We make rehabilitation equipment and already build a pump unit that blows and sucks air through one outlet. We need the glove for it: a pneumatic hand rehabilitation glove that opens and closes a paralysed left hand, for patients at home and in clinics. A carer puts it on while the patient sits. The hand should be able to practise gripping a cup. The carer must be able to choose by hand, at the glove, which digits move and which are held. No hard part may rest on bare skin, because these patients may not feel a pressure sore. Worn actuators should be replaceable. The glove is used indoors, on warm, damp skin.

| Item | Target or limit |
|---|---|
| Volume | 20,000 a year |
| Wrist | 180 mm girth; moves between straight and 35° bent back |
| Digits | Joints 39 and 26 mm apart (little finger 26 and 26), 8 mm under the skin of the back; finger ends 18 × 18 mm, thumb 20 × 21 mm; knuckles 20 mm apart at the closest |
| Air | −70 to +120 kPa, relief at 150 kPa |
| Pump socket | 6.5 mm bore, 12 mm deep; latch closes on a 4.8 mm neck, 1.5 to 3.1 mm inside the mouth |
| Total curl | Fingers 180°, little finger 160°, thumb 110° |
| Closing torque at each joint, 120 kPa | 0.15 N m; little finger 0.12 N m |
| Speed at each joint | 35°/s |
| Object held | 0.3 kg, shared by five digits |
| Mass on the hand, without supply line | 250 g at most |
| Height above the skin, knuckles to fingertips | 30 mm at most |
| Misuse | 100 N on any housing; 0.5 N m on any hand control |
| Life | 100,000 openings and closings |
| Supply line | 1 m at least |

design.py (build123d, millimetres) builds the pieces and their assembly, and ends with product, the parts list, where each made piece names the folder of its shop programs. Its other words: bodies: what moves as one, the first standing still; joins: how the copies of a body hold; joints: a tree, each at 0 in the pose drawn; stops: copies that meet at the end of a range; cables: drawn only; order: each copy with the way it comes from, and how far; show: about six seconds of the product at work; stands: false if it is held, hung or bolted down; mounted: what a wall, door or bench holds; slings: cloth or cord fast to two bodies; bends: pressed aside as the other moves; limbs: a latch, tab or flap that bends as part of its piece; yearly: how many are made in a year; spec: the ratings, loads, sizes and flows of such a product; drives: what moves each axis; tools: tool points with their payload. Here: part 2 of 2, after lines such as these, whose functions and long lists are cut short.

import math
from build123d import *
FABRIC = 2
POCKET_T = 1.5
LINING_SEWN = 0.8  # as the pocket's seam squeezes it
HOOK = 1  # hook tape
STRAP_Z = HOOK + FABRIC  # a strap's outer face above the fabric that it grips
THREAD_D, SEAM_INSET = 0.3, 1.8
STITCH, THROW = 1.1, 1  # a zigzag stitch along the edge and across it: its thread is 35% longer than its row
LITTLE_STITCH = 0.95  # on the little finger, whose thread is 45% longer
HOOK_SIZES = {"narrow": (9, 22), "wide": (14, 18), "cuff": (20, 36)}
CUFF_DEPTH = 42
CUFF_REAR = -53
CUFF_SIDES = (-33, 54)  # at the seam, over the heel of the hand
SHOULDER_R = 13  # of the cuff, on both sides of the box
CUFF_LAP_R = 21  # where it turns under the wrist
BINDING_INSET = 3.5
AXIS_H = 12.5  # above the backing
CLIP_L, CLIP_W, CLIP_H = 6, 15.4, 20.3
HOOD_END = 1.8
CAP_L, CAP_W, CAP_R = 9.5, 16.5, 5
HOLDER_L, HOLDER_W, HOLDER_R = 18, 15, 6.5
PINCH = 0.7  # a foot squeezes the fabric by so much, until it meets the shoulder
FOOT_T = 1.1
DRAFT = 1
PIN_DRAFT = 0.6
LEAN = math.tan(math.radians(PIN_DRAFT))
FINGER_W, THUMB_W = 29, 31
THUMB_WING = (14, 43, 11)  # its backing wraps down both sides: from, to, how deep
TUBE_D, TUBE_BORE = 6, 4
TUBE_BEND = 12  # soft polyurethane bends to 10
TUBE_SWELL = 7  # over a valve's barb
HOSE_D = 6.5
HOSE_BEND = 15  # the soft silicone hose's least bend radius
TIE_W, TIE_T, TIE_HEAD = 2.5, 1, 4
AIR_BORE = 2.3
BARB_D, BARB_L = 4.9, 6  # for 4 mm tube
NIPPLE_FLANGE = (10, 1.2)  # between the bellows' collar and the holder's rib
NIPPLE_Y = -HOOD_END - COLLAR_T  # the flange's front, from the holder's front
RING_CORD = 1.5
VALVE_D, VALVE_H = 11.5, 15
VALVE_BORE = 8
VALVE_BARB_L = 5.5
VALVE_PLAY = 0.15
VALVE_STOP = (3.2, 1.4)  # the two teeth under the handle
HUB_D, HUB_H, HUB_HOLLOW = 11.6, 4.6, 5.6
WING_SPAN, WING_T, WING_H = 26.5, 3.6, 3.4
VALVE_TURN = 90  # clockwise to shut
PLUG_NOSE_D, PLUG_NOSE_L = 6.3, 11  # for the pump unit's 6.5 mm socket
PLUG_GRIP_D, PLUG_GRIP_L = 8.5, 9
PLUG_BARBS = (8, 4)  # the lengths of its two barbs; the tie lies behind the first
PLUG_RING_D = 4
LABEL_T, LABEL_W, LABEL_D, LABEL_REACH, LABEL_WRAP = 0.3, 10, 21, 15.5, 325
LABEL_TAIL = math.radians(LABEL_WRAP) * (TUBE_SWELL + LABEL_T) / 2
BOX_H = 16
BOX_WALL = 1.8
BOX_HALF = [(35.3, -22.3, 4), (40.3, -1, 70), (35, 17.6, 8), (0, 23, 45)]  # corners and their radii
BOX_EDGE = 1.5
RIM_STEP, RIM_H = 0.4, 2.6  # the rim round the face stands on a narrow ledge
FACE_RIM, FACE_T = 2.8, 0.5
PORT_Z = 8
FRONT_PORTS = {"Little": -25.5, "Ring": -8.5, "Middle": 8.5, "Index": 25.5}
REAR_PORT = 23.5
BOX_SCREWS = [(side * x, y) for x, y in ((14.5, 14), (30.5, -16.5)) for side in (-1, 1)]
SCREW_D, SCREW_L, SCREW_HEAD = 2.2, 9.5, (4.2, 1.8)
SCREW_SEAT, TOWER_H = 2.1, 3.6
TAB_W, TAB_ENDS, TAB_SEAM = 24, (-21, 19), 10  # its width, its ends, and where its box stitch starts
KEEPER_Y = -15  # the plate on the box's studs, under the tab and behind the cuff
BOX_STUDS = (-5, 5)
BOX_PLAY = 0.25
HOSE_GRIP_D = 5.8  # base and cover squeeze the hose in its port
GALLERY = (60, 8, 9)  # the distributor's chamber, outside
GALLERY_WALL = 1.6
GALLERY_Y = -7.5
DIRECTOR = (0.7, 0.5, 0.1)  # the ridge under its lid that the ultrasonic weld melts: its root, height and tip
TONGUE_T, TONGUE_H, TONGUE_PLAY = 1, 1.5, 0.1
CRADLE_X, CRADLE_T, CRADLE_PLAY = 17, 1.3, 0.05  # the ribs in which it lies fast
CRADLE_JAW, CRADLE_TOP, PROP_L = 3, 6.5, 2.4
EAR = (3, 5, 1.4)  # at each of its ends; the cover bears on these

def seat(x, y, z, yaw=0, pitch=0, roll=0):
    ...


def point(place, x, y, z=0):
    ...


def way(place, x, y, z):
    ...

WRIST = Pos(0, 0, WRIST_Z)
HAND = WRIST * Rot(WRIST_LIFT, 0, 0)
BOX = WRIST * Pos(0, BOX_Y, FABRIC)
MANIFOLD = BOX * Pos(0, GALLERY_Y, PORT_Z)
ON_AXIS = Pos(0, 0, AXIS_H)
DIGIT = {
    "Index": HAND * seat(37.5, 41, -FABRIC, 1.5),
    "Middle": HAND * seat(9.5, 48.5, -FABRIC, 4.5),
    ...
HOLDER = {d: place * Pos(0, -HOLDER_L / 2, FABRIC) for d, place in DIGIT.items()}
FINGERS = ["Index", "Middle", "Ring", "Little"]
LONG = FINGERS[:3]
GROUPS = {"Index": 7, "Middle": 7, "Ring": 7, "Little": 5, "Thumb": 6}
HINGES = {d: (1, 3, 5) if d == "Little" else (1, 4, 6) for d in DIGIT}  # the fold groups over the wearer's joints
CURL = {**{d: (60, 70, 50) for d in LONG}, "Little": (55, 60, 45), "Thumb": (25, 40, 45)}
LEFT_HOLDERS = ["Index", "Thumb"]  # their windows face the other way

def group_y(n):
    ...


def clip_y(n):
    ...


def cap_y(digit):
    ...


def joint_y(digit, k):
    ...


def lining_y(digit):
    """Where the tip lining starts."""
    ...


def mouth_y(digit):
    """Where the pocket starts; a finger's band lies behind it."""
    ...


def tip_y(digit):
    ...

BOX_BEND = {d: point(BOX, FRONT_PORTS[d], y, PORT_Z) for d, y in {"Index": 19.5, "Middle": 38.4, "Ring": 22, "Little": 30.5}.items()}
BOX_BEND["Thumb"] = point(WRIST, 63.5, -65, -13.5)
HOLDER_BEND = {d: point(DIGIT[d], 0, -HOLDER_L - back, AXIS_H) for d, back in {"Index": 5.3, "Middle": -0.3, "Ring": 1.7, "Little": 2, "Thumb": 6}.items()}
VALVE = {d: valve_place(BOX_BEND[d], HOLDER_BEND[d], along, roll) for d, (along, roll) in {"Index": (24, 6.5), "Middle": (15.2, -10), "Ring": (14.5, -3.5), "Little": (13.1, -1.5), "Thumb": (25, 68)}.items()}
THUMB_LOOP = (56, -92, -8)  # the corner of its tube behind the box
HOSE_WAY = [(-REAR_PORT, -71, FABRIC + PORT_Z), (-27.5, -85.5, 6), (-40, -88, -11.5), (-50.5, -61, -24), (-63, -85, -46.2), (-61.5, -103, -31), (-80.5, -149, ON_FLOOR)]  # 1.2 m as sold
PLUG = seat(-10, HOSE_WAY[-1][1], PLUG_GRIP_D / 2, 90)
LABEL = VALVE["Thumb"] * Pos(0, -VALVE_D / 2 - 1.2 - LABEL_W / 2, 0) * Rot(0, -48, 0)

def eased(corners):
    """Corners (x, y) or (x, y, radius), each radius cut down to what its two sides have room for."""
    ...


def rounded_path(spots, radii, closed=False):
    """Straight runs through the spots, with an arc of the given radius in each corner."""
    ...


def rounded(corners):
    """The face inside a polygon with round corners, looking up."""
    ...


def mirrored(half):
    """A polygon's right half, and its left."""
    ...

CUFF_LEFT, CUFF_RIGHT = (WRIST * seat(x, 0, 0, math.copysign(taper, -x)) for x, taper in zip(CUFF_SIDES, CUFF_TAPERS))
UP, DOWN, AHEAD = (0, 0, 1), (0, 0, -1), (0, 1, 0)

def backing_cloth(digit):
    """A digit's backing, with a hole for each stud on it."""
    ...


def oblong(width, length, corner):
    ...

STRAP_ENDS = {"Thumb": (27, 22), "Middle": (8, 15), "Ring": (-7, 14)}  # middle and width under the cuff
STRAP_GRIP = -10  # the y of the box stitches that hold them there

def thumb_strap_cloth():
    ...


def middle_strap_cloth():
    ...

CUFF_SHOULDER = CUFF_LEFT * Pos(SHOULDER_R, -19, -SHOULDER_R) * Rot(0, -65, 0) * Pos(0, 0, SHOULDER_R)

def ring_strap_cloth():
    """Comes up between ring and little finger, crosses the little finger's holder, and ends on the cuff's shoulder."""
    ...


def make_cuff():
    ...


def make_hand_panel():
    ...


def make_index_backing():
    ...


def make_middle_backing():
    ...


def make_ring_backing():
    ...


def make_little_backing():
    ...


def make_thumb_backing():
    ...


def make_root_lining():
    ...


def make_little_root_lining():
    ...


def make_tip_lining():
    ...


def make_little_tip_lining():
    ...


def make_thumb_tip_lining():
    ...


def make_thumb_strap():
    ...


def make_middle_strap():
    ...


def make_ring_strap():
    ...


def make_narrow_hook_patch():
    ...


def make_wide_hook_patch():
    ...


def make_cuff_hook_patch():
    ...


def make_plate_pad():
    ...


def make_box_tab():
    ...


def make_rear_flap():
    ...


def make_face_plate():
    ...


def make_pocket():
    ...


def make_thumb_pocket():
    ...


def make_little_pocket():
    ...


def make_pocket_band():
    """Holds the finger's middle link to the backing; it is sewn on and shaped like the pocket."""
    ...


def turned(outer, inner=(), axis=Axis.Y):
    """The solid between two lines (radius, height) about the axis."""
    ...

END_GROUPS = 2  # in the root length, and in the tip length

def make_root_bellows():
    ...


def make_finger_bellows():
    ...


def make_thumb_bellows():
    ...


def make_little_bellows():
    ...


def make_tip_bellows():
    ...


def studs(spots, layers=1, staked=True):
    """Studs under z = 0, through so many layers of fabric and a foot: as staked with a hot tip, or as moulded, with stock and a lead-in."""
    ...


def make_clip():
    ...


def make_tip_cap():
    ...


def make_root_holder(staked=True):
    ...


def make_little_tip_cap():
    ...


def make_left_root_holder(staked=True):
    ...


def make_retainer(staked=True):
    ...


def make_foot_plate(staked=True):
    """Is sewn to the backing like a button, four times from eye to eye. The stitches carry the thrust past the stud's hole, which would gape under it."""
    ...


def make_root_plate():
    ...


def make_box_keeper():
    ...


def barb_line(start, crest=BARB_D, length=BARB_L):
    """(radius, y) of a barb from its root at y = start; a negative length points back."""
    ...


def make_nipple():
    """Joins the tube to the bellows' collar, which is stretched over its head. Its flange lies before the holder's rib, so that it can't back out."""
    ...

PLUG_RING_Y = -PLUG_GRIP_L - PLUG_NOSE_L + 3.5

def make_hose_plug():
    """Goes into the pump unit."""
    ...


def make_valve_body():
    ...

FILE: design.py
def make_valve_plug():
    stem, hub, rim = VALVE_BORE / 2 - 0.02, VALVE_H / 2 + VALVE_PLAY, VALVE_D / 2 - 0.2
    top = hub + HUB_H
    line = [
        (0, -hub - 1.2), (rim - 0.5, -hub - 1.2), (rim, -hub - 0.7), (rim, -hub), (stem, -hub), (stem, hub),
        (HUB_D / 2 - 0.4, hub), (HUB_D / 2, hub + 0.5), (HUB_D / 2, top - 0.8), (HUB_D / 2 - 0.7, top), (HUB_HOLLOW / 2 + 0.4, top), (HUB_HOLLOW / 2, top - 0.5), (HUB_HOLLOW / 2 - 0.3, hub + 1), (0, hub + 1),
    ]
    with BuildPart() as piece:
        with BuildSketch(Plane.XY.offset(top - 0.3)):
            add(rounded(mirrored([(WING_T / 2 - 0.1, -WING_SPAN / 2, WING_T / 2), (WING_T / 2, -HUB_D / 2 - 1.5, 4), (HUB_D / 2 - 1.2, 0), (WING_T / 2, HUB_D / 2 + 1.5, 4), (WING_T / 2 - 0.1, WING_SPAN / 2, WING_T / 2)])))
        extrude(amount=-WING_H)
        fillet(piece.edges().group_by(Axis.Z)[-1], 0.7)
        Cylinder(HUB_D / 2 - 1.5, 2 * top, mode=Mode.SUBTRACT)
        with BuildSketch(Plane.XZ):
            Polygon(*line, align=None)
        revolve(axis=Axis.Z)
        with BuildSketch(Plane.XY.offset(hub + 0.6)):
            with GridLocations(0, VALVE_BORE + 0.3, 1, 2):
                Rectangle(VALVE_STOP[0], 2.2)
        extrude(amount=-VALVE_STOP[1] - VALVE_PLAY - 0.6)
        Cylinder(AIR_BORE / 2, VALVE_D, rotation=(90, 0, 0), mode=Mode.SUBTRACT)
    return piece.part


def box_corners(inset):
    """The box's outline, so far inside its foot."""
    corners = eased(mirrored(BOX_HALF))
    spots, out = [Vector(x, y) for x, y, _ in corners], []
    for a, b, c, (*_, radius) in zip(spots[-1:] + spots, spots, spots[1:] + spots[:1], corners):
        back, on = (a - b).normalized(), (c - b).normalized()
        p = b + (back + on).normalized() * (inset / math.sin(math.radians(back.get_angle(on)) / 2))
        out.append((p.X, p.Y, radius - inset))
    return out


def box_level(inset, z):
    return Pos(0, 0, z) * rounded(box_corners(inset))


PORT_D = TUBE_D + 0.6
PORTS = [(x, 1, PORT_D) for x in FRONT_PORTS.values()] + [(-REAR_PORT, -1, HOSE_GRIP_D), (REAR_PORT, -1, PORT_D)]  # x, front or rear, diameter
BOX_LEAN = 0.3  # the draft of the box's walls


def port_notches(play=0):
    """A notch for each tube, up from the cover's rim."""
    with BuildPart() as notches:
        for x, side, diameter in PORTS:
            half = diameter / 2 - play
            with BuildSketch(Plane.XZ.offset(-side * (15 if abs(x) > CRADLE_X and side > 0 else 17.5))):
                with Locations((x, 0)):
                    add(rounded(mirrored([(half + 0.2, -1), (half, PORT_Z + half, half)])))
            extrude(amount=-side * 10)
    return notches.part


def cover_body():
    ledge = BOX_H - RIM_H
    with BuildPart() as body:
        loft([box_level(0, 0), box_level(BOX_LEAN, ledge)], ruled=True)
        loft([box_level(BOX_LEAN + RIM_STEP, ledge), box_level(BOX_LEAN + RIM_STEP + 0.05, BOX_H)], ruled=True)
        fillet(body.edges().group_by(Axis.Z)[-1], BOX_EDGE)
    return body.part


def make_box_cover():
    body, notches, roof = cover_body(), port_notches(), BOX_H - FACE_T - BOX_WALL
    with BuildPart() as piece:
        add(body)
        loft([box_level(BOX_WALL, 0), box_level(BOX_WALL + BOX_LEAN, roof)], ruled=True, mode=Mode.SUBTRACT)
        fillet(piece.edges().filter_by_position(Axis.Z, roof - 0.01, roof + 0.01).filter_by(Plane.XY), 0.8)
        extrude(box_level(FACE_RIM, BOX_H), amount=-FACE_T, mode=Mode.SUBTRACT)
        add(notches, mode=Mode.SUBTRACT)
        with BuildSketch(Plane.XY.offset(roof)):  # screw bosses
            with Locations(*BOX_SCREWS):
                Circle(SCREW_D + 0.2)
        extrude(amount=TOWER_H - roof, taper=DRAFT)
        with BuildSketch(Plane.XY.offset(TOWER_H)):
            with Locations(*BOX_SCREWS):
                Circle(0.42 * SCREW_D)
        extrude(amount=SCREW_SEAT + SCREW_L + 1 - TOWER_H, taper=PIN_DRAFT, mode=Mode.SUBTRACT)
        with BuildSketch(Plane.XY.offset(roof)):  # ribs that hold the distributor down by its ears
            with Locations((0, GALLERY_Y)), GridLocations(GALLERY[0] + EAR[0] + BOX_PLAY, 0, 2, 1):
                Rectangle(CRADLE_T, EAR[1])
        extrude(amount=PORT_Z - roof, taper=DRAFT)
        with BuildSketch(Plane.XY.offset(roof)):  # props that stand on the cradles' front jaws, and carry the middle of the roof
            with Locations((0, GALLERY_Y + GALLERY[1] / 2 + CRADLE_JAW - PROP_L / 2)), GridLocations(2 * CRADLE_X, 0, 2, 1):
                Rectangle(CRADLE_T, PROP_L)
        extrude(amount=CRADLE_TOP - roof, taper=DRAFT)
    return piece.part


def make_box_base(staked=True):
    """Closes the cover from below, and the notches under the tubes."""
    notches, feet, floor = port_notches(BOX_PLAY), studs([(x, KEEPER_Y) for x in BOX_STUDS], staked=staked), PORT_Z - GALLERY[2] / 2
    half = GALLERY[1] / 2 + CRADLE_PLAY
    with BuildPart() as piece:
        loft([box_level(0, 0), box_level(BOX_LEAN / 2, PORT_Z - 1.5)], ruled=True)
        loft([box_level(BOX_WALL + 0.4, BOX_WALL), box_level(BOX_WALL, PORT_Z - 1.5)], ruled=True, mode=Mode.SUBTRACT)
        add(notches, mode=Mode.INTERSECT)
        for x, side, diameter in PORTS:
            with Locations((x, 0, PORT_Z)):
                Cylinder(diameter / 2, 30, rotation=(-90 * side, 0, 0), align=(Align.CENTER, Align.CENTER, Align.MIN), mode=Mode.SUBTRACT)
        extrude(box_level(BOX_WALL + BOX_PLAY, 0), amount=BOX_WALL)
        with BuildSketch(Plane.XY.offset(BOX_WALL)):
            with Locations(*BOX_SCREWS):
                Circle(SCREW_HEAD[0] / 2 + 1.4)
        extrude(amount=TOWER_H - BOX_WALL, taper=DRAFT)
        with Locations(*((x, y, 0) for x, y in BOX_SCREWS)):
            Cylinder(SCREW_HEAD[0] / 2 + 0.2, SCREW_SEAT, align=(Align.CENTER, Align.CENTER, Align.MIN), mode=Mode.SUBTRACT)
            Cylinder(SCREW_D / 2 + 0.15, 2 * TOWER_H, mode=Mode.SUBTRACT)
        with BuildSketch(Plane.XY.offset(BOX_WALL)):  # two cradles for the distributor, and a stop at each of its ends
            with Locations((0, GALLERY_Y)):
                with GridLocations(2 * CRADLE_X, 0, 2, 1):
                    Rectangle(CRADLE_T, GALLERY[1] + 2 * CRADLE_JAW)
                with GridLocations(GALLERY[0] + BOX_PLAY + CRADLE_T, 0, 2, 1):
                    Rectangle(CRADLE_T, GALLERY[1] - 2)
        extrude(amount=CRADLE_TOP - BOX_WALL, taper=DRAFT)
        with BuildSketch(Plane.YZ):  # the cradles' notch, with a lead-in
            with Locations((GALLERY_Y, 0)):
                add(rounded(mirrored([(half - 0.05, floor), (half, CRADLE_TOP - 0.6), (half + 0.6, CRADLE_TOP + 0.1)])))
        extrude(amount=GALLERY[0] / 2, both=True, mode=Mode.SUBTRACT)
        add(feet)
    return piece.part


LID_Z = GALLERY[2] / 2 - GALLERY_WALL
PORT_PLACES = [Pos(x, 0, 0) * Rot(0, 0, 90 - 90 * side) for x, side, _ in PORTS]


def port_bore():
    """(radius, y) of the passage from the distributor's chamber out through a barb."""
    start, end = GALLERY[1] / 2 - GALLERY_WALL - 0.4, GALLERY[1] / 2 + BARB_L + 2
    return [(AIR_BORE / 2 - (end - start) * LEAN, start), (AIR_BORE / 2, end)]


def make_distributor():
    """A trough with four barbs ahead and two behind."""
    wall = GALLERY[1] / 2
    barb = turned([(0, wall - 0.5), (BARB_D / 2 - 0.25, wall - 0.5), *barb_line(wall, length=BARB_L + 2)[1:], (0, wall + BARB_L + 2)])
    bore = turned(port_bore(), [(0, y) for _, y in port_bore()])
    with BuildPart() as piece:
        with BuildSketch() as plan:
            RectangleRounded(*GALLERY[:2], 2)
        extrude(amount=LID_Z, taper=DRAFT)
        extrude(plan.sketch, amount=-GALLERY[2] / 2, taper=DRAFT)
        with BuildSketch():
            RectangleRounded(GALLERY[0] + 2 * EAR[0], EAR[1], 1)
        extrude(amount=-EAR[2], taper=DRAFT)
        add([place * barb for place in PORT_PLACES])
        with BuildSketch(Plane.XY.offset(LID_Z)):
            RectangleRounded(GALLERY[0] - 2 * GALLERY_WALL, GALLERY[1] - 2 * GALLERY_WALL, 0.8)
        extrude(amount=-2 * LID_Z, taper=DRAFT, mode=Mode.SUBTRACT)
        fillet(piece.edges().filter_by_position(Axis.Z, -LID_Z - 0.01, -LID_Z + 0.01).filter_by(Plane.XY), 0.5)
        add([place * bore for place in PORT_PLACES], mode=Mode.SUBTRACT)
    return piece.part


def make_distributor_lid():
    """Its tongue centres it in the trough, and its energy director runs all round on the trough's rim.
    It stands as it goes under the horn; the weld melts the ridge and sinks it by 0.4"""
    (length, width, _), (root, ridge, tip) = GALLERY, DIRECTOR
    outline = lambda inset: rounded(oblong(length - 2 * inset, width - 2 * inset, max(2 - inset, 0.8)))
    rim, tongue = GALLERY_WALL / 2, GALLERY_WALL + TONGUE_PLAY
    with BuildPart() as piece:
        extrude(outline(0.05), amount=GALLERY_WALL)
        extrude(outline(tongue) - outline(tongue + TONGUE_T), amount=-TONGUE_H)
        chamfer(piece.faces().sort_by(Axis.Z)[0].outer_wire().edges(), 0.3)
        with BuildSketch(Plane.YZ):
            with Locations((width / 2 - rim, 0)):
                Polygon((-root / 2, 0), (-tip / 2, -ridge), (tip / 2, -ridge), (root / 2, 0), align=None)
        sweep(path=outline(rim).outer_wire())
    return piece.part


def label_corners():
    """The label in the flat: its tail along +x, which goes round the tube, and its round flag."""
    radius, start = LABEL_D / 2, math.asin(LABEL_W / LABEL_D)
    flag = [(radius * math.cos(a) - LABEL_REACH, radius * math.sin(a)) for a in (start + (2 * math.pi - 2 * start) * k / 48 for k in range(49))]
    return [(LABEL_TAIL + 0.5, -LABEL_W / 2), (LABEL_TAIL + 0.5, LABEL_W / 2), *flag]


def make_label():
    bore = TUBE_SWELL / 2
    with BuildPart() as piece:
        with BuildSketch(Plane.XY.offset(bore)):
            Rectangle(LABEL_REACH, LABEL_W, align=(Align.MAX, Align.CENTER))
            with Locations((-LABEL_REACH, 0)):
                Circle(LABEL_D / 2)
        extrude(amount=LABEL_T)
        with BuildSketch(Plane.YZ):
            with Locations((0, bore + LABEL_T / 2)):
                Rectangle(LABEL_W, LABEL_T)
        revolve(axis=Axis.Y, revolution_arc=LABEL_WRAP)
        with BuildSketch(Plane.YZ.rotated((0, LABEL_WRAP, 0))):
            with Locations((0, bore + LABEL_T / 2)):
                Rectangle(LABEL_W, LABEL_T)
        extrude(amount=0.5)
    return piece.part


def tube(place, spots, radii, diameter=TUBE_D, swell=None):
    """A soft tube as it lies, from its place along +y through the spots; it swells where it is pushed over a valve's barb."""
    spots = [Vector()] + [point(place.inverse(), *p) for p in spots]
    path = rounded_path(spots, [0, *radii, 0])
    sleeve = turned([(TUBE_D / 2 - 0.3, 0), (TUBE_SWELL / 2 - 0.3, 0), (TUBE_SWELL / 2, 0.8), (TUBE_SWELL / 2, swell - 2), (TUBE_D / 2 - 0.3, swell)]) if swell else None
    with BuildPart() as piece:
        with BuildSketch(Plane.XZ):
            Circle(diameter / 2)
            Circle(TUBE_BORE / 2, mode=Mode.SUBTRACT)
        sweep(path=path)
        if swell:
            add(sleeve)
    return piece.part


FEED_START = {d: VALVE[d] * Rot(0, 0, 180) * Pos(0, VALVE_D / 2, 0) for d in DIGIT}
BRANCH_START = {d: VALVE[d] * Pos(0, VALVE_D / 2, 0) for d in DIGIT}
BARB_ROOT = GALLERY[1] / 2 + 0.3  # where a tube ends on the distributor
HOSE_START = MANIFOLD * Pos(-REAR_PORT, -BARB_ROOT, 0) * Rot(0, 0, 180)


def make_feed_tube(digit):
    """From the valve back to the distributor."""
    if digit != "Thumb":
        return tube(FEED_START[digit], [BOX_BEND[digit], point(MANIFOLD, FRONT_PORTS[digit], BARB_ROOT)], [TUBE_BEND], swell=VALVE_BARB_L)
    loop = [point(WRIST, *THUMB_LOOP), point(WRIST, REAR_PORT, THUMB_LOOP[1], FABRIC + PORT_Z)]
    return tube(FEED_START[digit], [BOX_BEND[digit], *loop, point(MANIFOLD, REAR_PORT, -BARB_ROOT)], [20, 18, 18], swell=LABEL_W + 4)


def make_branch_tube(digit):
    """From the valve on to the nipple in the root holder."""
    return tube(BRANCH_START[digit], [HOLDER_BEND[digit], point(DIGIT[digit], 0, NIPPLE_Y - NIPPLE_FLANGE[1], AXIS_H)], [TUBE_BEND], swell=VALVE_BARB_L)


def make_hose():
    spots = [point(WRIST, *p) for p in HOSE_WAY] + [point(PLUG, 0, sum(PLUG_BARBS) + 2), PLUG.position]
    return tube(HOSE_START, spots, [HOSE_BEND] * len(spots[1:]), HOSE_D)


def make_hose_tie():
    """Holds each end of the hose on its barb against pressure and a pull."""
    grip = HOSE_D / 2 - 0.1
    with BuildPart() as piece:
        with BuildSketch(Plane.XZ):
            Circle(grip + TIE_T)
            Circle(grip, mode=Mode.SUBTRACT)
        extrude(amount=TIE_W / 2, both=True)
        with Locations((grip + TIE_T / 2, 0, 0)):
            Box(TIE_HEAD, TIE_HEAD, TIE_HEAD, align=(Align.MIN, Align.CENTER, Align.CENTER))
    return piece.part


def make_plug_ring():
    with BuildPart() as piece:
        Torus((PLUG_RING_D + RING_CORD) / 2, RING_CORD / 2)
    return piece.part


def make_screw():
    head, height = SCREW_HEAD[0] / 2, SCREW_HEAD[1]
    body = turned([(0, -SCREW_L), (0.2, -SCREW_L), (SCREW_D / 2, 1.75 - SCREW_L), (SCREW_D / 2, 0), (head, 0), (head, 1.05), (1.4, height), (0, height)], axis=Axis.Z)
    with BuildPart() as piece:
        add(body)
        with BuildSketch(Plane.XY.offset(height)):
            Rectangle(2.2, 0.5)
            Rectangle(0.5, 2.2)
        extrude(amount=-1, mode=Mode.SUBTRACT)
    return piece.part


CLIPS = [(d, n) for d in DIGIT for n in range(1, GROUPS[d])]
CAPPED = [d for d in DIGIT if d != "Little"]
RIGHT_HOLDERS = [d for d in DIGIT if d not in LEFT_HOLDERS]
PINCHED = Pos(0, 0, PINCH - FABRIC)
UNDER = Pos(0, 0, -FABRIC)
LINED = Pos(0, 0, -FABRIC - LINING_SEWN)
# The hook patch under each strap's free end, on the back of the hand or the cuff's shoulder; and its sewn end under the cuff
PATCH = {"Middle": HAND * Pos(24.2, 22, HOOK), "Ring": CUFF_SHOULDER * Pos(0, 0, HOOK), "Thumb": HAND * seat(48.5, 11.5, HOOK, -25)}
ANCHOR = {d: WRIST * seat(STRAP_ENDS[d][0], STRAP_GRIP, -CUFF_DEPTH, roll=180) for d in PATCH}


def along(digit, y):
    return DIGIT[digit] * Pos(0, y, 0)


if __name__ == "__main__":
    clip, cap, holder, left_holder, nipple = make_clip(), make_tip_cap(), make_root_holder(), make_left_root_holder(), make_nipple()
    root_bellows, finger_bellows, tip_bellows = make_root_bellows(), make_finger_bellows(), make_tip_bellows()
    root_lining, tip_lining, finger_pocket, band = make_root_lining(), make_tip_lining(), make_pocket(), make_pocket_band()
    retainer, foot_plate, root_plate, plate_pad = make_retainer(), make_foot_plate(), make_root_plate(), make_plate_pad()
    valve_body, valve_plug, screw, hose_tie = make_valve_body(), make_valve_plug(), make_screw(), make_hose_tie()
    narrow_patch = make_narrow_hook_patch()
    assembly = Compound(children=[
        WRIST * make_cuff(),  # Cuff-1
        HAND * make_hand_panel(),  # Hand panel-1
        DIGIT["Index"] * make_index_backing(),  # Index backing-1
        DIGIT["Middle"] * make_middle_backing(),  # Middle backing-1
        DIGIT["Ring"] * make_ring_backing(),  # Ring backing-1
        DIGIT["Little"] * make_little_backing(),  # Little backing-1
        DIGIT["Thumb"] * make_thumb_backing(),  # Thumb backing-1
        *[DIGIT[d] * UNDER * root_lining for d in CAPPED],  # Root lining
        DIGIT["Little"] * UNDER * make_little_root_lining(),  # Little root lining-1
        *[DIGIT[d] * UNDER * tip_lining for d in LONG],  # Tip lining
        DIGIT["Little"] * UNDER * make_little_tip_lining(),  # Little tip lining-1
        DIGIT["Thumb"] * UNDER * make_thumb_tip_lining(),  # Thumb tip lining-1
        *[along(d, mouth_y(d)) * LINED * finger_pocket for d in LONG],  # Pocket
        along("Thumb", mouth_y("Thumb")) * LINED * make_thumb_pocket(),  # Thumb pocket-1
        along("Little", mouth_y("Little")) * LINED * make_little_pocket(),  # Little pocket-1
        *[along(d, lining_y(d)) * UNDER * band for d in FINGERS],  # Pocket band
        thumb_strap_cloth().place * make_thumb_strap(),  # Thumb strap-1
        middle_strap_cloth().place * make_middle_strap(),  # Middle strap-1
        ring_strap_cloth().place * make_ring_strap(),  # Ring strap-1
        *[PATCH[d] * narrow_patch for d in ("Middle", "Ring")],  # Narrow hook patch
        PATCH["Thumb"] * make_wide_hook_patch(),  # Wide hook patch-1
        WRIST * Pos(8, -20, STRAP_Z - CUFF_DEPTH) * make_cuff_hook_patch(),  # Cuff hook patch-1
        *[DIGIT[d] * ON_AXIS * root_bellows for d in DIGIT],  # Root bellows
        *[along(d, clip_y(END_GROUPS)) * ON_AXIS * finger_bellows for d in LONG],  # Finger bellows
        along("Little", clip_y(END_GROUPS)) * ON_AXIS * make_little_bellows(),  # Little bellows-1
        along("Thumb", clip_y(END_GROUPS)) * ON_AXIS * make_thumb_bellows(),  # Thumb bellows-1
        *[along(d, clip_y(GROUPS[d] - END_GROUPS)) * ON_AXIS * tip_bellows for d in DIGIT],  # Tip bellows
        *[along(d, clip_y(n)) * clip for d, n in CLIPS],  # Clip
        *[along(d, cap_y(d)) * cap for d in CAPPED],  # Tip cap
        along("Little", cap_y("Little")) * make_little_tip_cap(),  # Little tip cap-1
        *[HOLDER[d] * holder for d in RIGHT_HOLDERS],  # Root holder
        *[HOLDER[d] * left_holder for d in LEFT_HOLDERS],  # Left root holder
        *[along(d, clip_y(n)) * PINCHED * retainer for d, n in CLIPS],  # Retainer
        *[along(d, cap_y(d) + CAP_L / 2) * PINCHED * foot_plate for d in DIGIT],  # Foot plate
        *[along(d, -HOLDER_L / 2) * PINCHED * root_plate for d in DIGIT],  # Root plate
        *[along(d, -HOLDER_L / 2) * PINCHED * Pos(0, 0, -FOOT_T) * plate_pad for d in DIGIT],  # Plate pad
        *[along(d, NIPPLE_Y) * ON_AXIS * nipple for d in DIGIT],  # Nipple
        *[VALVE[d] * valve_body for d in DIGIT],  # Valve body
        *[VALVE[d] * valve_plug for d in DIGIT],  # Valve plug
        FEED_START["Index"] * make_feed_tube("Index"),  # Index feed tube-1
        FEED_START["Middle"] * make_feed_tube("Middle"),  # Middle feed tube-1
        FEED_START["Ring"] * make_feed_tube("Ring"),  # Ring feed tube-1
        FEED_START["Little"] * make_feed_tube("Little"),  # Little feed tube-1
        FEED_START["Thumb"] * make_feed_tube("Thumb"),  # Thumb feed tube-1
        BRANCH_START["Index"] * make_branch_tube("Index"),  # Index branch tube-1
        BRANCH_START["Middle"] * make_branch_tube("Middle"),  # Middle branch tube-1
        BRANCH_START["Ring"] * make_branch_tube("Ring"),  # Ring branch tube-1
        BRANCH_START["Little"] * make_branch_tube("Little"),  # Little branch tube-1
        BRANCH_START["Thumb"] * make_branch_tube("Thumb"),  # Thumb branch tube-1
        LABEL * make_label(),  # Label-1
        BOX * make_box_base(),  # Box base-1
        BOX * make_box_tab(),  # Box tab-1
        WRIST * UNDER * make_rear_flap(),  # Rear flap-1
        BOX * PINCHED * Pos(0, KEEPER_Y, 0) * make_box_keeper(),  # Box keeper-1
        BOX * make_box_cover(),  # Box cover-1
        BOX * Pos(0, 0, BOX_H) * make_face_plate(),  # Face plate-1
        *[BOX * Pos(x, y, SCREW_SEAT) * Rot(180, 0, 0) * screw for x, y in BOX_SCREWS],  # Box screw
        MANIFOLD * make_distributor(),  # Distributor-1
        MANIFOLD * Pos(0, 0, LID_Z + DIRECTOR[1]) * make_distributor_lid(),  # Distributor lid-1
        HOSE_START * make_hose(),  # Hose-1
        MANIFOLD * Pos(-REAR_PORT, -GALLERY[1] / 2 - TIE_HEAD / 2 - 0.5, 0) * Rot(0, -20, 0) * hose_tie,  # Hose tie-1
        PLUG * Pos(0, TIE_HEAD / 2 + 0.2, 0) * Rot(0, -90, 0) * hose_tie,  # Hose tie-2
        PLUG * make_hose_plug(),  # Hose plug-1
        PLUG * Pos(0, PLUG_RING_Y, 0) * Rot(90, 0, 0) * make_plug_ring(),  # Plug ring-1
    ])


NUMBER = {d: k + 1 for k, d in enumerate(DIGIT)}
# A digit bends along its whole length, and all its folds share the stroke; its curl is gathered at the wearer's three joints, in the backing
JOINTS = ("knuckle", "middle joint", "end joint")
SPLAY = {"Index": (-7, -3, -6), "Middle": (-12, -3, -12), "Ring": (-12, 3, 0), "Little": (30, 3, 12), "Thumb": (0, 0, 0)}  # the wearer's knuckles draw the spread fingers together as they close, and the neoprene follows; here the axes lean


def copy(name, digit):
    """The copy of a piece that belongs to a digit; some digits have a piece of their own."""
    sharing = {"Tip cap": CAPPED, "Root lining": CAPPED}.get(name, LONG)
    return f"{name}-{sharing.index(digit) + 1}" if digit in sharing else f"{digit} {name.lower()}-1"


def holder_of(digit):
    return f"Left root holder-{LEFT_HOLDERS.index(digit) + 1}" if digit in LEFT_HOLDERS else f"Root holder-{RIGHT_HOLDERS.index(digit) + 1}"


def bellows_of(digit):
    return [f"Root bellows-{NUMBER[digit]}", f"Finger bellows-{NUMBER[digit]}" if digit in LONG else f"{digit} bellows-1", f"Tip bellows-{NUMBER[digit]}"]


def links_of(digit):
    """The hand and the three links. The middle one is the backing beyond its middle joint, and has that joint's name."""
    return ["hand"] + [f"{digit.lower()} {link}" for link in ("proximal", JOINTS[1], "distal")]


def link_at(digit, y):
    return sum(group_y(n) < y for n in HINGES[digit])


def seats_of(digit):
    """Each clip and the cap: its copy, the foot that it is staked on, and the link that they ride on."""
    clips = [(f"Clip-{k + 1}", f"Retainer-{k + 1}", link_at(d, clip_y(n))) for k, (d, n) in enumerate(CLIPS) if d == digit]
    return clips + [(copy("Tip cap", digit), f"Foot plate-{NUMBER[digit]}", link_at(digit, cap_y(digit)))]


def made(material, finish, *names, **more):
    return {name: {"folder": name.lower().replace(" ", "_"), "material": material, "finish": finish, **more} for name in names}


def put(names, place, direction, travel=12):
    return {"put": [names] if isinstance(names, str) else names, "from": way(place, *direction), "travel": travel}


def curl(share, digits):
    return {f"{d.lower()} {joint}": round(share * angle) for d in digits for joint, angle in zip(JOINTS, CURL[d])}


def valves(angle, digits):
    return {f"{d.lower()} valve": angle for d in digits}


PINCHING, RESTING = ["Thumb", "Index"], ["Middle", "Ring", "Little"]
BLUE, BLUE_THREAD, BLACK = "#1230b4 fabric", "#0d2382 fabric", "#0c0c0e fabric"
STOPCOCK = {"bought": "quarter-turn stopcock with barbs for 4 mm tube, 3 bar, greased, 0.03 N m, shuts clockwise", "material": "acetal (POM)", "finish": "white plastic"}

pieces = {
    **made("fabric", BLACK, "Cuff", "Hand panel", "Narrow hook patch", "Wide hook patch", "Cuff hook patch", "Plate pad", "Box tab", "Rear flap"),
    **made("fabric", BLUE, *(f"{d} backing" for d in DIGIT), "Tip lining", "Little tip lining", "Thumb tip lining", flexible=True),
    **made("fabric", BLUE, "Root lining", "Little root lining", "Pocket", "Little pocket", "Thumb pocket", "Pocket band", "Thumb strap", "Middle strap", "Ring strap"),
    **made("silicone", "black rubber", "Root bellows", "Finger bellows", "Little bellows", "Thumb bellows", "Tip bellows"),
    **made("PA6", "#1c1c1e plastic", "Retainer", "Foot plate", "Root holder", "Left root holder", set=True),
    **made("PA6", "#1c1c1e plastic", "Clip", "Tip cap", "Little tip cap", "Root plate"),
    **made("PP", "black plastic", "Nipple"),
    **made("acetal (POM)", "white plastic", "Hose plug"),
    **made("ABS", "black plastic", "Box base", set=True),
    **made("ABS", "black plastic", "Box keeper", "Box cover", "Distributor", "Distributor lid"),
    **made("PET", "#202020 plastic", "Face plate"),
    **made("PET", "white plastic", "Label", flexible=True),
    "Valve body": {**STOPCOCK, "grams": 1.3},
    "Valve plug": {**STOPCOCK, "grams": 1.8},
    **{f"{d} {kind} tube": {"bought": f"soft polyurethane air tube 4 x 6, cut for the {d.lower()} {kind}", "material": "TPU", "finish": "black plastic", "tube": TUBE_D} for d in DIGIT for kind in ("feed", "branch")},
    "Hose": {"bought": "silicone hose 4 x 6.5", "material": "silicone", "finish": "black rubber", "tube": HOSE_D},
    "Hose tie": {"bought": f"cable tie {TIE_W} x 100, cut off", "material": "PA6", "finish": "black plastic", "flexible": True},
    "Plug ring": {"bought": f"ORING {PLUG_RING_D}x{RING_CORD}"},
    "Box screw": {"bought": f"TAPPING {SCREW_D}x{SCREW_L}"},
}
bodies, joints, limbs, joins, slings, bends, drives, stops, flows, loads, order = {"hand": []}, [], [], [], [], [], [], [], [], [], []

TORQUE = {**{d: (0.15, 0.2) for d in DIGIT}, "Little": (0.12, 0.17)}
PEAK_THRUST = 20

for d, n in NUMBER.items():
    name, bellows, links, seats = d.lower(), bellows_of(d), links_of(d), seats_of(d)
    backing, root_lining, tip_lining, finger_pocket, band = f"{d} backing-1", copy("Root lining", d), copy("Tip lining", d), copy("Pocket", d), [f"Pocket band-{n}"] * (d in FINGERS)
    root, nipple, cloths = holder_of(d), f"Nipple-{n}", [backing, links[2], tip_lining]
    riders = [[c for *copies, link in seats if link == k for c in copies] for k in range(4)]
    hinges = [{"name": f"{name} {joint}", "at": point(DIGIT[d], 0, joint_y(d, k), -FABRIC / 2), "axis": way(DIGIT[d] * Rot(0, SPLAY[d][k], 0), -1, 0, 0), "range": [0, CURL[d][k]]} for k, joint in enumerate(JOINTS)]
    bodies["hand"].append(bellows[0])
    bodies[links[1]] = [backing, root_lining, bellows[1], *riders[1]]
    bodies[links[3]] = [tip_lining, finger_pocket, *riders[3]]
    limbs.append({**hinges[1], "of": backing, "box": [[-THUMB_W, joint_y(d, 1), -THUMB_W], [THUMB_W, tip_y(d) + 1, THUMB_W]], "with": [bellows[2], *riders[2], *band]})
    joints += [{**hinges[k], "type": "hinge", "on": links[k], "moves": links[k + 1], "flexes": cloths[k]} for k in (0, 2)]
    slings += [[cloth, links[2], links[3]] for cloth in (links[2], finger_pocket)]
    for k, hinge in enumerate(hinges):
        slings.append([bellows[k], links[k], links[k + 1]])
        # The three joints share one air chamber and move together; the bellows pushes, and the cloth pulls against it
        drives.append({"joint": hinge["name"], "by": [bellows[k], cloths[k]], "rated": TORQUE[d][0], "peak": TORQUE[d][1], "speed": 35})
    joins += [[backing, "Hand panel-1", "sew"], [root_lining, backing, "glue"], [finger_pocket, tip_lining, "sew"], *([cloth, links[2], "sew"] for cloth in (tip_lining, *band))]
    bends += [[links[2], clip] for clip, _, link in seats[:-1] if link == 3]  # the backing bends with the last link's clip
    joins += [[bellows[0], bellows[1], "glue"], [bellows[1], bellows[2], "glue"], [nipple, bellows[0], "press"]]
    joins += [[root, f"Root plate-{n}", "stake"], [f"Plate pad-{n}", f"Root plate-{n}", "glue"]]
    for piece, under, link in seats:
        joins += [[piece, under, "stake"], [root_lining if link == 1 else tip_lining, under, "glue"]]
        joins += [[under, cloths[link - 1], "stake"]] * (link < 3)  # the stud rivets the backing between foot and clip
    joins.append([f"Foot plate-{n}", links[2], "sew"])  # through its eyes, before the lining covers them
    # The clips' mouths catch the lands, and the lips of holder and cap the necks
    joins += [[root, bellows[0], "snap"]] + [[s[0], length, "snap"] for length, run in zip(bellows, (seats[:END_GROUPS], seats[END_GROUPS:-END_GROUPS], seats[-END_GROUPS:])) for s in run]

    valve, plug, feed, branch = f"Valve body-{n}", f"Valve plug-{n}", f"{d} feed tube-1", f"{d} branch tube-1"
    bodies[f"{name} handle"] = [plug]
    joints.append({"name": f"{name} valve", "type": "hinge", "on": "hand", "moves": f"{name} handle", "at": VALVE[d].position, "axis": way(VALVE[d], *DOWN), "range": [0, VALVE_TURN], "holds_by": [plug, valve]})
    stops += [{"joint": f"{name} valve", "at": at, "between": [plug, valve]} for at in (0, VALVE_TURN)]
    joins += [[feed, "Distributor-1", "press"], [feed, valve, "press"], [branch, valve, "press"], [branch, nipple, "press"]]  # stretched over barbs
    flows.append({"of": "air", "bar": 1.2, "in": point(PLUG, 0, 1 - PLUG_GRIP_L - PLUG_NOSE_L), "out": point(DIGIT[d], 0, cap_y(d) - 1, AXIS_H), "open": {f"{name} valve": 0}, "shut": {f"{name} valve": VALVE_TURN}, "bore": 2})
    loads += [{"on": seats[-1][0], "newtons": PEAK_THRUST, "way": way(DIGIT[d], *AHEAD), "at": point(DIGIT[d], 0, cap_y(d) + CAP_L - HOOD_END, AXIS_H)}, {"joint": f"{name} valve", "newton_metres": 0.5}]

    # A digit is sewn flat, backing up, its soft pocket folded under it. Only the feet that pocket and band cover are in it by then, their bare studs 9 mm from the needle
    covered, bare = ([under for _, under, link in seats if (link > 1) == far] for far in (True, False))
    order.append({"group": name, "steps": [{"put": [backing]}, *(put(step, DIGIT[d], DOWN) for step in (covered, tip_lining, finger_pocket, *band, bare, root_lining))]})
    order.append({"group": f"{name} bellows", "steps": [{"put": [bellows[0]]}, put(bellows[1], DIGIT[d], AHEAD), put(bellows[2], DIGIT[d], AHEAD)]})

# Each strap is sewn under the cuff. The hooks on its free end, and those between the cuff's ends, grip the loop face; they have no join
STRAPS = {"Thumb": "Wide hook patch-1", "Middle": "Narrow hook patch-1", "Ring": "Narrow hook patch-2"}
joins += [["Hand panel-1", "Cuff-1", "sew"], ["Cuff hook patch-1", "Cuff-1", "sew"], *([f"{d} strap-1", other, "sew"] for d, patch in STRAPS.items() for other in (patch, "Cuff-1"))]
joins += [["Box base-1", "Box keeper-1", "stake"], ["Box tab-1", "Cuff-1", "sew"], ["Rear flap-1", "Cuff-1", "sew"], ["Distributor lid-1", "Distributor-1", "weld"], ["Face plate-1", "Box cover-1", "glue"]]
joins += [["Label-1", "Thumb feed tube-1", "glue"], ["Hose-1", "Distributor-1", "press"], ["Hose-1", "Hose plug-1", "press"], *([f"Hose tie-{k}", "Hose-1", "clamp"] for k in (1, 2))]
joins += [[half, "Hose-1", "clamp"] for half in ("Box base-1", "Box cover-1")]
order += [
    {"group": "box", "steps": [
        {"put": ["Distributor-1"]}, put("Distributor lid-1", BOX, UP), put([f"{d} feed tube-1" for d in FINGERS], BOX, AHEAD), put(["Thumb feed tube-1", "Hose-1"], BOX, (0, -1, 0)),
        put("Hose plug-1", PLUG, (0, -1, 0), 15), {"put": ["Hose tie-1", "Hose tie-2"], "in_place": "tied"},
        put("Box base-1", BOX, DOWN), put("Box cover-1", BOX, UP, 20), put([f"Box screw-{k + 1}" for k in range(len(BOX_SCREWS))], BOX, DOWN), put("Face plate-1", BOX, UP),
        *(put([f"Valve body-{n}", f"Valve plug-{n}"], VALVE[d], AHEAD) for d, n in NUMBER.items()),
        {"put": ["Plug ring-1"], "in_place": "opened"}, {"put": ["Label-1"], "in_place": "wound"},
    ]},
    # The tab is sewn to the cuff, and the tails to the hand panel, before a clip, cap or holder stands on them
    {"put": ["Cuff-1"]}, put("Cuff hook patch-1", WRIST, (0, -1, 0), 60), put("Box tab-1", WRIST, UP), put("Hand panel-1", HAND, AHEAD, 20), *(put(f"@{d.lower()}", DIGIT[d], AHEAD, 25) for d in DIGIT),
    *(put([piece for piece, *_ in seats_of(d)], DIGIT[d], UP) for d in DIGIT),
    *(step for d, n in reversed(NUMBER.items()) for step in (
        put(holder_of(d), DIGIT[d], UP, 10), put(f"Root plate-{n}", DIGIT[d], DOWN, 6), put(f"Plate pad-{n}", DIGIT[d], DOWN, 6), put(f"Nipple-{n}", DIGIT[d], (-1 if d in LEFT_HOLDERS else 1, 0, 0), 13),
    )),
    # Each bellows is tested, then flexed into its holder, clips and cap, and comes out the same way. The nipple is pressed into it beforehand
    *({"put": [f"@{d.lower()} bellows"], "in_place": "threaded"} for d in DIGIT),
    # A hook patch is stitched to its strap while that lies flat
    *(step for d, patch in STRAPS.items() for step in (put(patch, PATCH[d], UP, 3), {"put": [f"{d} strap-1"], "in_place": "wound"})),
    {"put": ["@box"], "path": [[0, 0, FABRIC + FOOT_T + 0.5], [0, -30, 30]]}, put("Box keeper-1", BOX, DOWN, 6),
    put("Rear flap-1", WRIST, DOWN),  # the box is turned forward on its tab for this seam
    {"put": [f"{d} branch tube-1" for d in DIGIT], "in_place": "threaded"},  # each is bent aside and pushed over its two barbs
]


def seam(stitches, finish=BLUE_THREAD):
    """A row of stitches through (body, place, x, y, the way on in x and y, unless the fabric bends there), on the outer side of the fabric."""
    return {"d": THREAD_D, "finish": finish, "through": [[body, point(place, x, y, THREAD_D / 2)] + ([way(place, *on, 0)] if on else []) for body, place, x, y, *on in stitches]}


def edge_seams(digit):
    """A zigzag from the hand panel up one edge, round the tip and down the other; it shows again under the pocket's flange.
    It holds band, pocket and lining, and limits the backing's stretch."""
    cloth, links = backing_cloth(digit), links_of(digit)
    edge, above, below = rounded(cloth.outline).outer_wire(), [], []
    count = round(edge.length / (LITTLE_STITCH if digit == "Little" else STITCH))
    for k in range(count):
        x, y, _ = edge @ (k / count) + Vector(UP).cross(edge % (k / count)) * (SEAM_INSET + (-1) ** k * THROW / 2)
        link = link_at(digit, y)
        if y > THREAD_D and link != 2:
            place = DIGIT[digit] * cloth.worn(x, y, cloth.folds if THUMB_WING[0] - 1 < y < THUMB_WING[1] else ())
            sunk = THREAD_D * (abs(x) < CLIP_W / 2 + THROW and link < 3)  # where a clip's sole presses on it
            above.append((links[link], place * Pos(0, 0, -sunk), 0, 0))
        if link == 3:
            below.append((links[link], DIGIT[digit] * LINED * Pos(0, 0, -POCKET_T - THREAD_D), x, y))
    return [seam(above), seam(below)]


def box_stitch(face, x, y, finish=BLUE_THREAD):
    """Runs round a rectangle of these half sides."""
    half = [(x, 1.5 - y, 0, 1), (x, y - 1.5, 0, 1), (x - 1.5, y, -1, 0), (1.5 - x, y, -1, 0)]
    return seam([("hand", face, *(sign * v for v in stitch)) for sign, run in ((1, half), (-1, half), (1, half[:1])) for stitch in run], finish)


def box_seams(name):
    """One holds the hook patch under a strap's free end, the other holds the strap to the cuff."""
    x, y = (size / 2 - 0.5 for size in HOOK_SIZES["wide" if name == "Thumb" else "narrow"])
    return [box_stitch(places[name] * Pos(0, 0, FABRIC), x, y) for places in (PATCH, ANCHOR)]


def tab_seam():
    """Holds the front end of the box's tab; it shows inside the cuff."""
    end = TAB_ENDS[1] - SEAM_INSET
    return box_stitch(BOX * seat(0, (TAB_SEAM + end) / 2, -2 * FABRIC, roll=180), TAB_W / 2 - SEAM_INSET, (end - TAB_SEAM) / 2, BLACK)


def cuff_seams():
    """Bind the cuff's rear edge, from each shoulder round under the wrist."""
    def bends(side, sign, lap_r, depth, last):
        bend = lambda radius, z, angle: side * seat(-sign * radius, CUFF_REAR + BINDING_INSET, z, roll=sign * angle) * Pos(0, 0, radius)
        return [bend(SHOULDER_R, -SHOULDER_R, angle) for angle in (0, 45, 90)] + [bend(lap_r, lap_r - depth, angle) for angle in range(90, last + 1, 45)]

    left, right = bends(CUFF_LEFT, -1, CUFF_LAP_R, CUFF_DEPTH, 180), bends(CUFF_RIGHT, 1, CUFF_LAP_R - STRAP_Z, CUFF_DEPTH - STRAP_Z, 135)
    lap = [("hand", left[-1], -24, -1, -1, 0), ("hand", left[-1], -38, 10, -0.45, 1)]
    return [seam([("hand", face, 0, 0, -1, 0) for face in left] + lap, BLACK), seam([("hand", face, 0, 0, 1, 0) for face in right], BLACK)]


def wrist_seam():
    """Joins the hand panel to the cuff."""
    return seam([("hand", WRIST, x, -SEAM_INSET, 1, 0) for x in (CUFF_SIDES[0] + SHOULDER_R, CUFF_SIDES[1] - SHOULDER_R - 2)], BLACK)


# Supply: air from the pump unit, which stands in a cabinet of its own: -70 to +120 kPa, through hose, distributor, feed tube, valve and branch tube to each bellows.
# The glove has no electric part; the pump unit holds the relief valve (150 kPa) and the stop key.
# Unplugging the hose vents every digit whose valve is open. A shut valve holds its digit as it stands.
product = {
    "name": "Pneumatic hand rehabilitation glove",
    "yearly": 20000,
    "pieces": pieces,
    "bodies": bodies,
    "joins": joins,
    "joints": joints,
    "limbs": limbs,
    "stops": stops,
    "slings": slings,
    "bends": bends,
    "drives": drives,
    "tools": [{"on": copy("Tip cap", d), "at": point(DIGIT[d], 0, cap_y(d), -10), "payload_kg": 0.06} for d in DIGIT],  # a cup of 0.3 kg, shared
    "cables": [*cuff_seams(), wrist_seam(), tab_seam()] + [row for d in DIGIT for row in edge_seams(d)] + [row for name in PATCH for row in box_seams(name)],
    "order": order,
    "show": [
        {"move": {**curl(1, FINGERS), **curl(0.4, ["Thumb"])}, "seconds": 2},
        {"move": curl(0, DIGIT), "seconds": 1.8},
        {"move": valves(VALVE_TURN, RESTING), "seconds": 0.5},
        {"move": {**curl(0.5, ["Index"]), **curl(0.6, ["Thumb"])}, "seconds": 1.2},
        {"move": curl(0, PINCHING), "seconds": 1.2},
        {"move": valves(VALVE_TURN, PINCHING), "seconds": 0.4},
        {"move": valves(0, DIGIT), "seconds": 0.5},
    ],
    "stands": False,
    "mounted": ["Cuff-1"],  # it is worn on a hand, and its tubes and fabric are limp without one
    "spec": {"grams": 190, "flows": flows, "loads": loads + [{"on": "Box cover-1", "newtons": 100, "way": [0, 0, -1]}]},
}
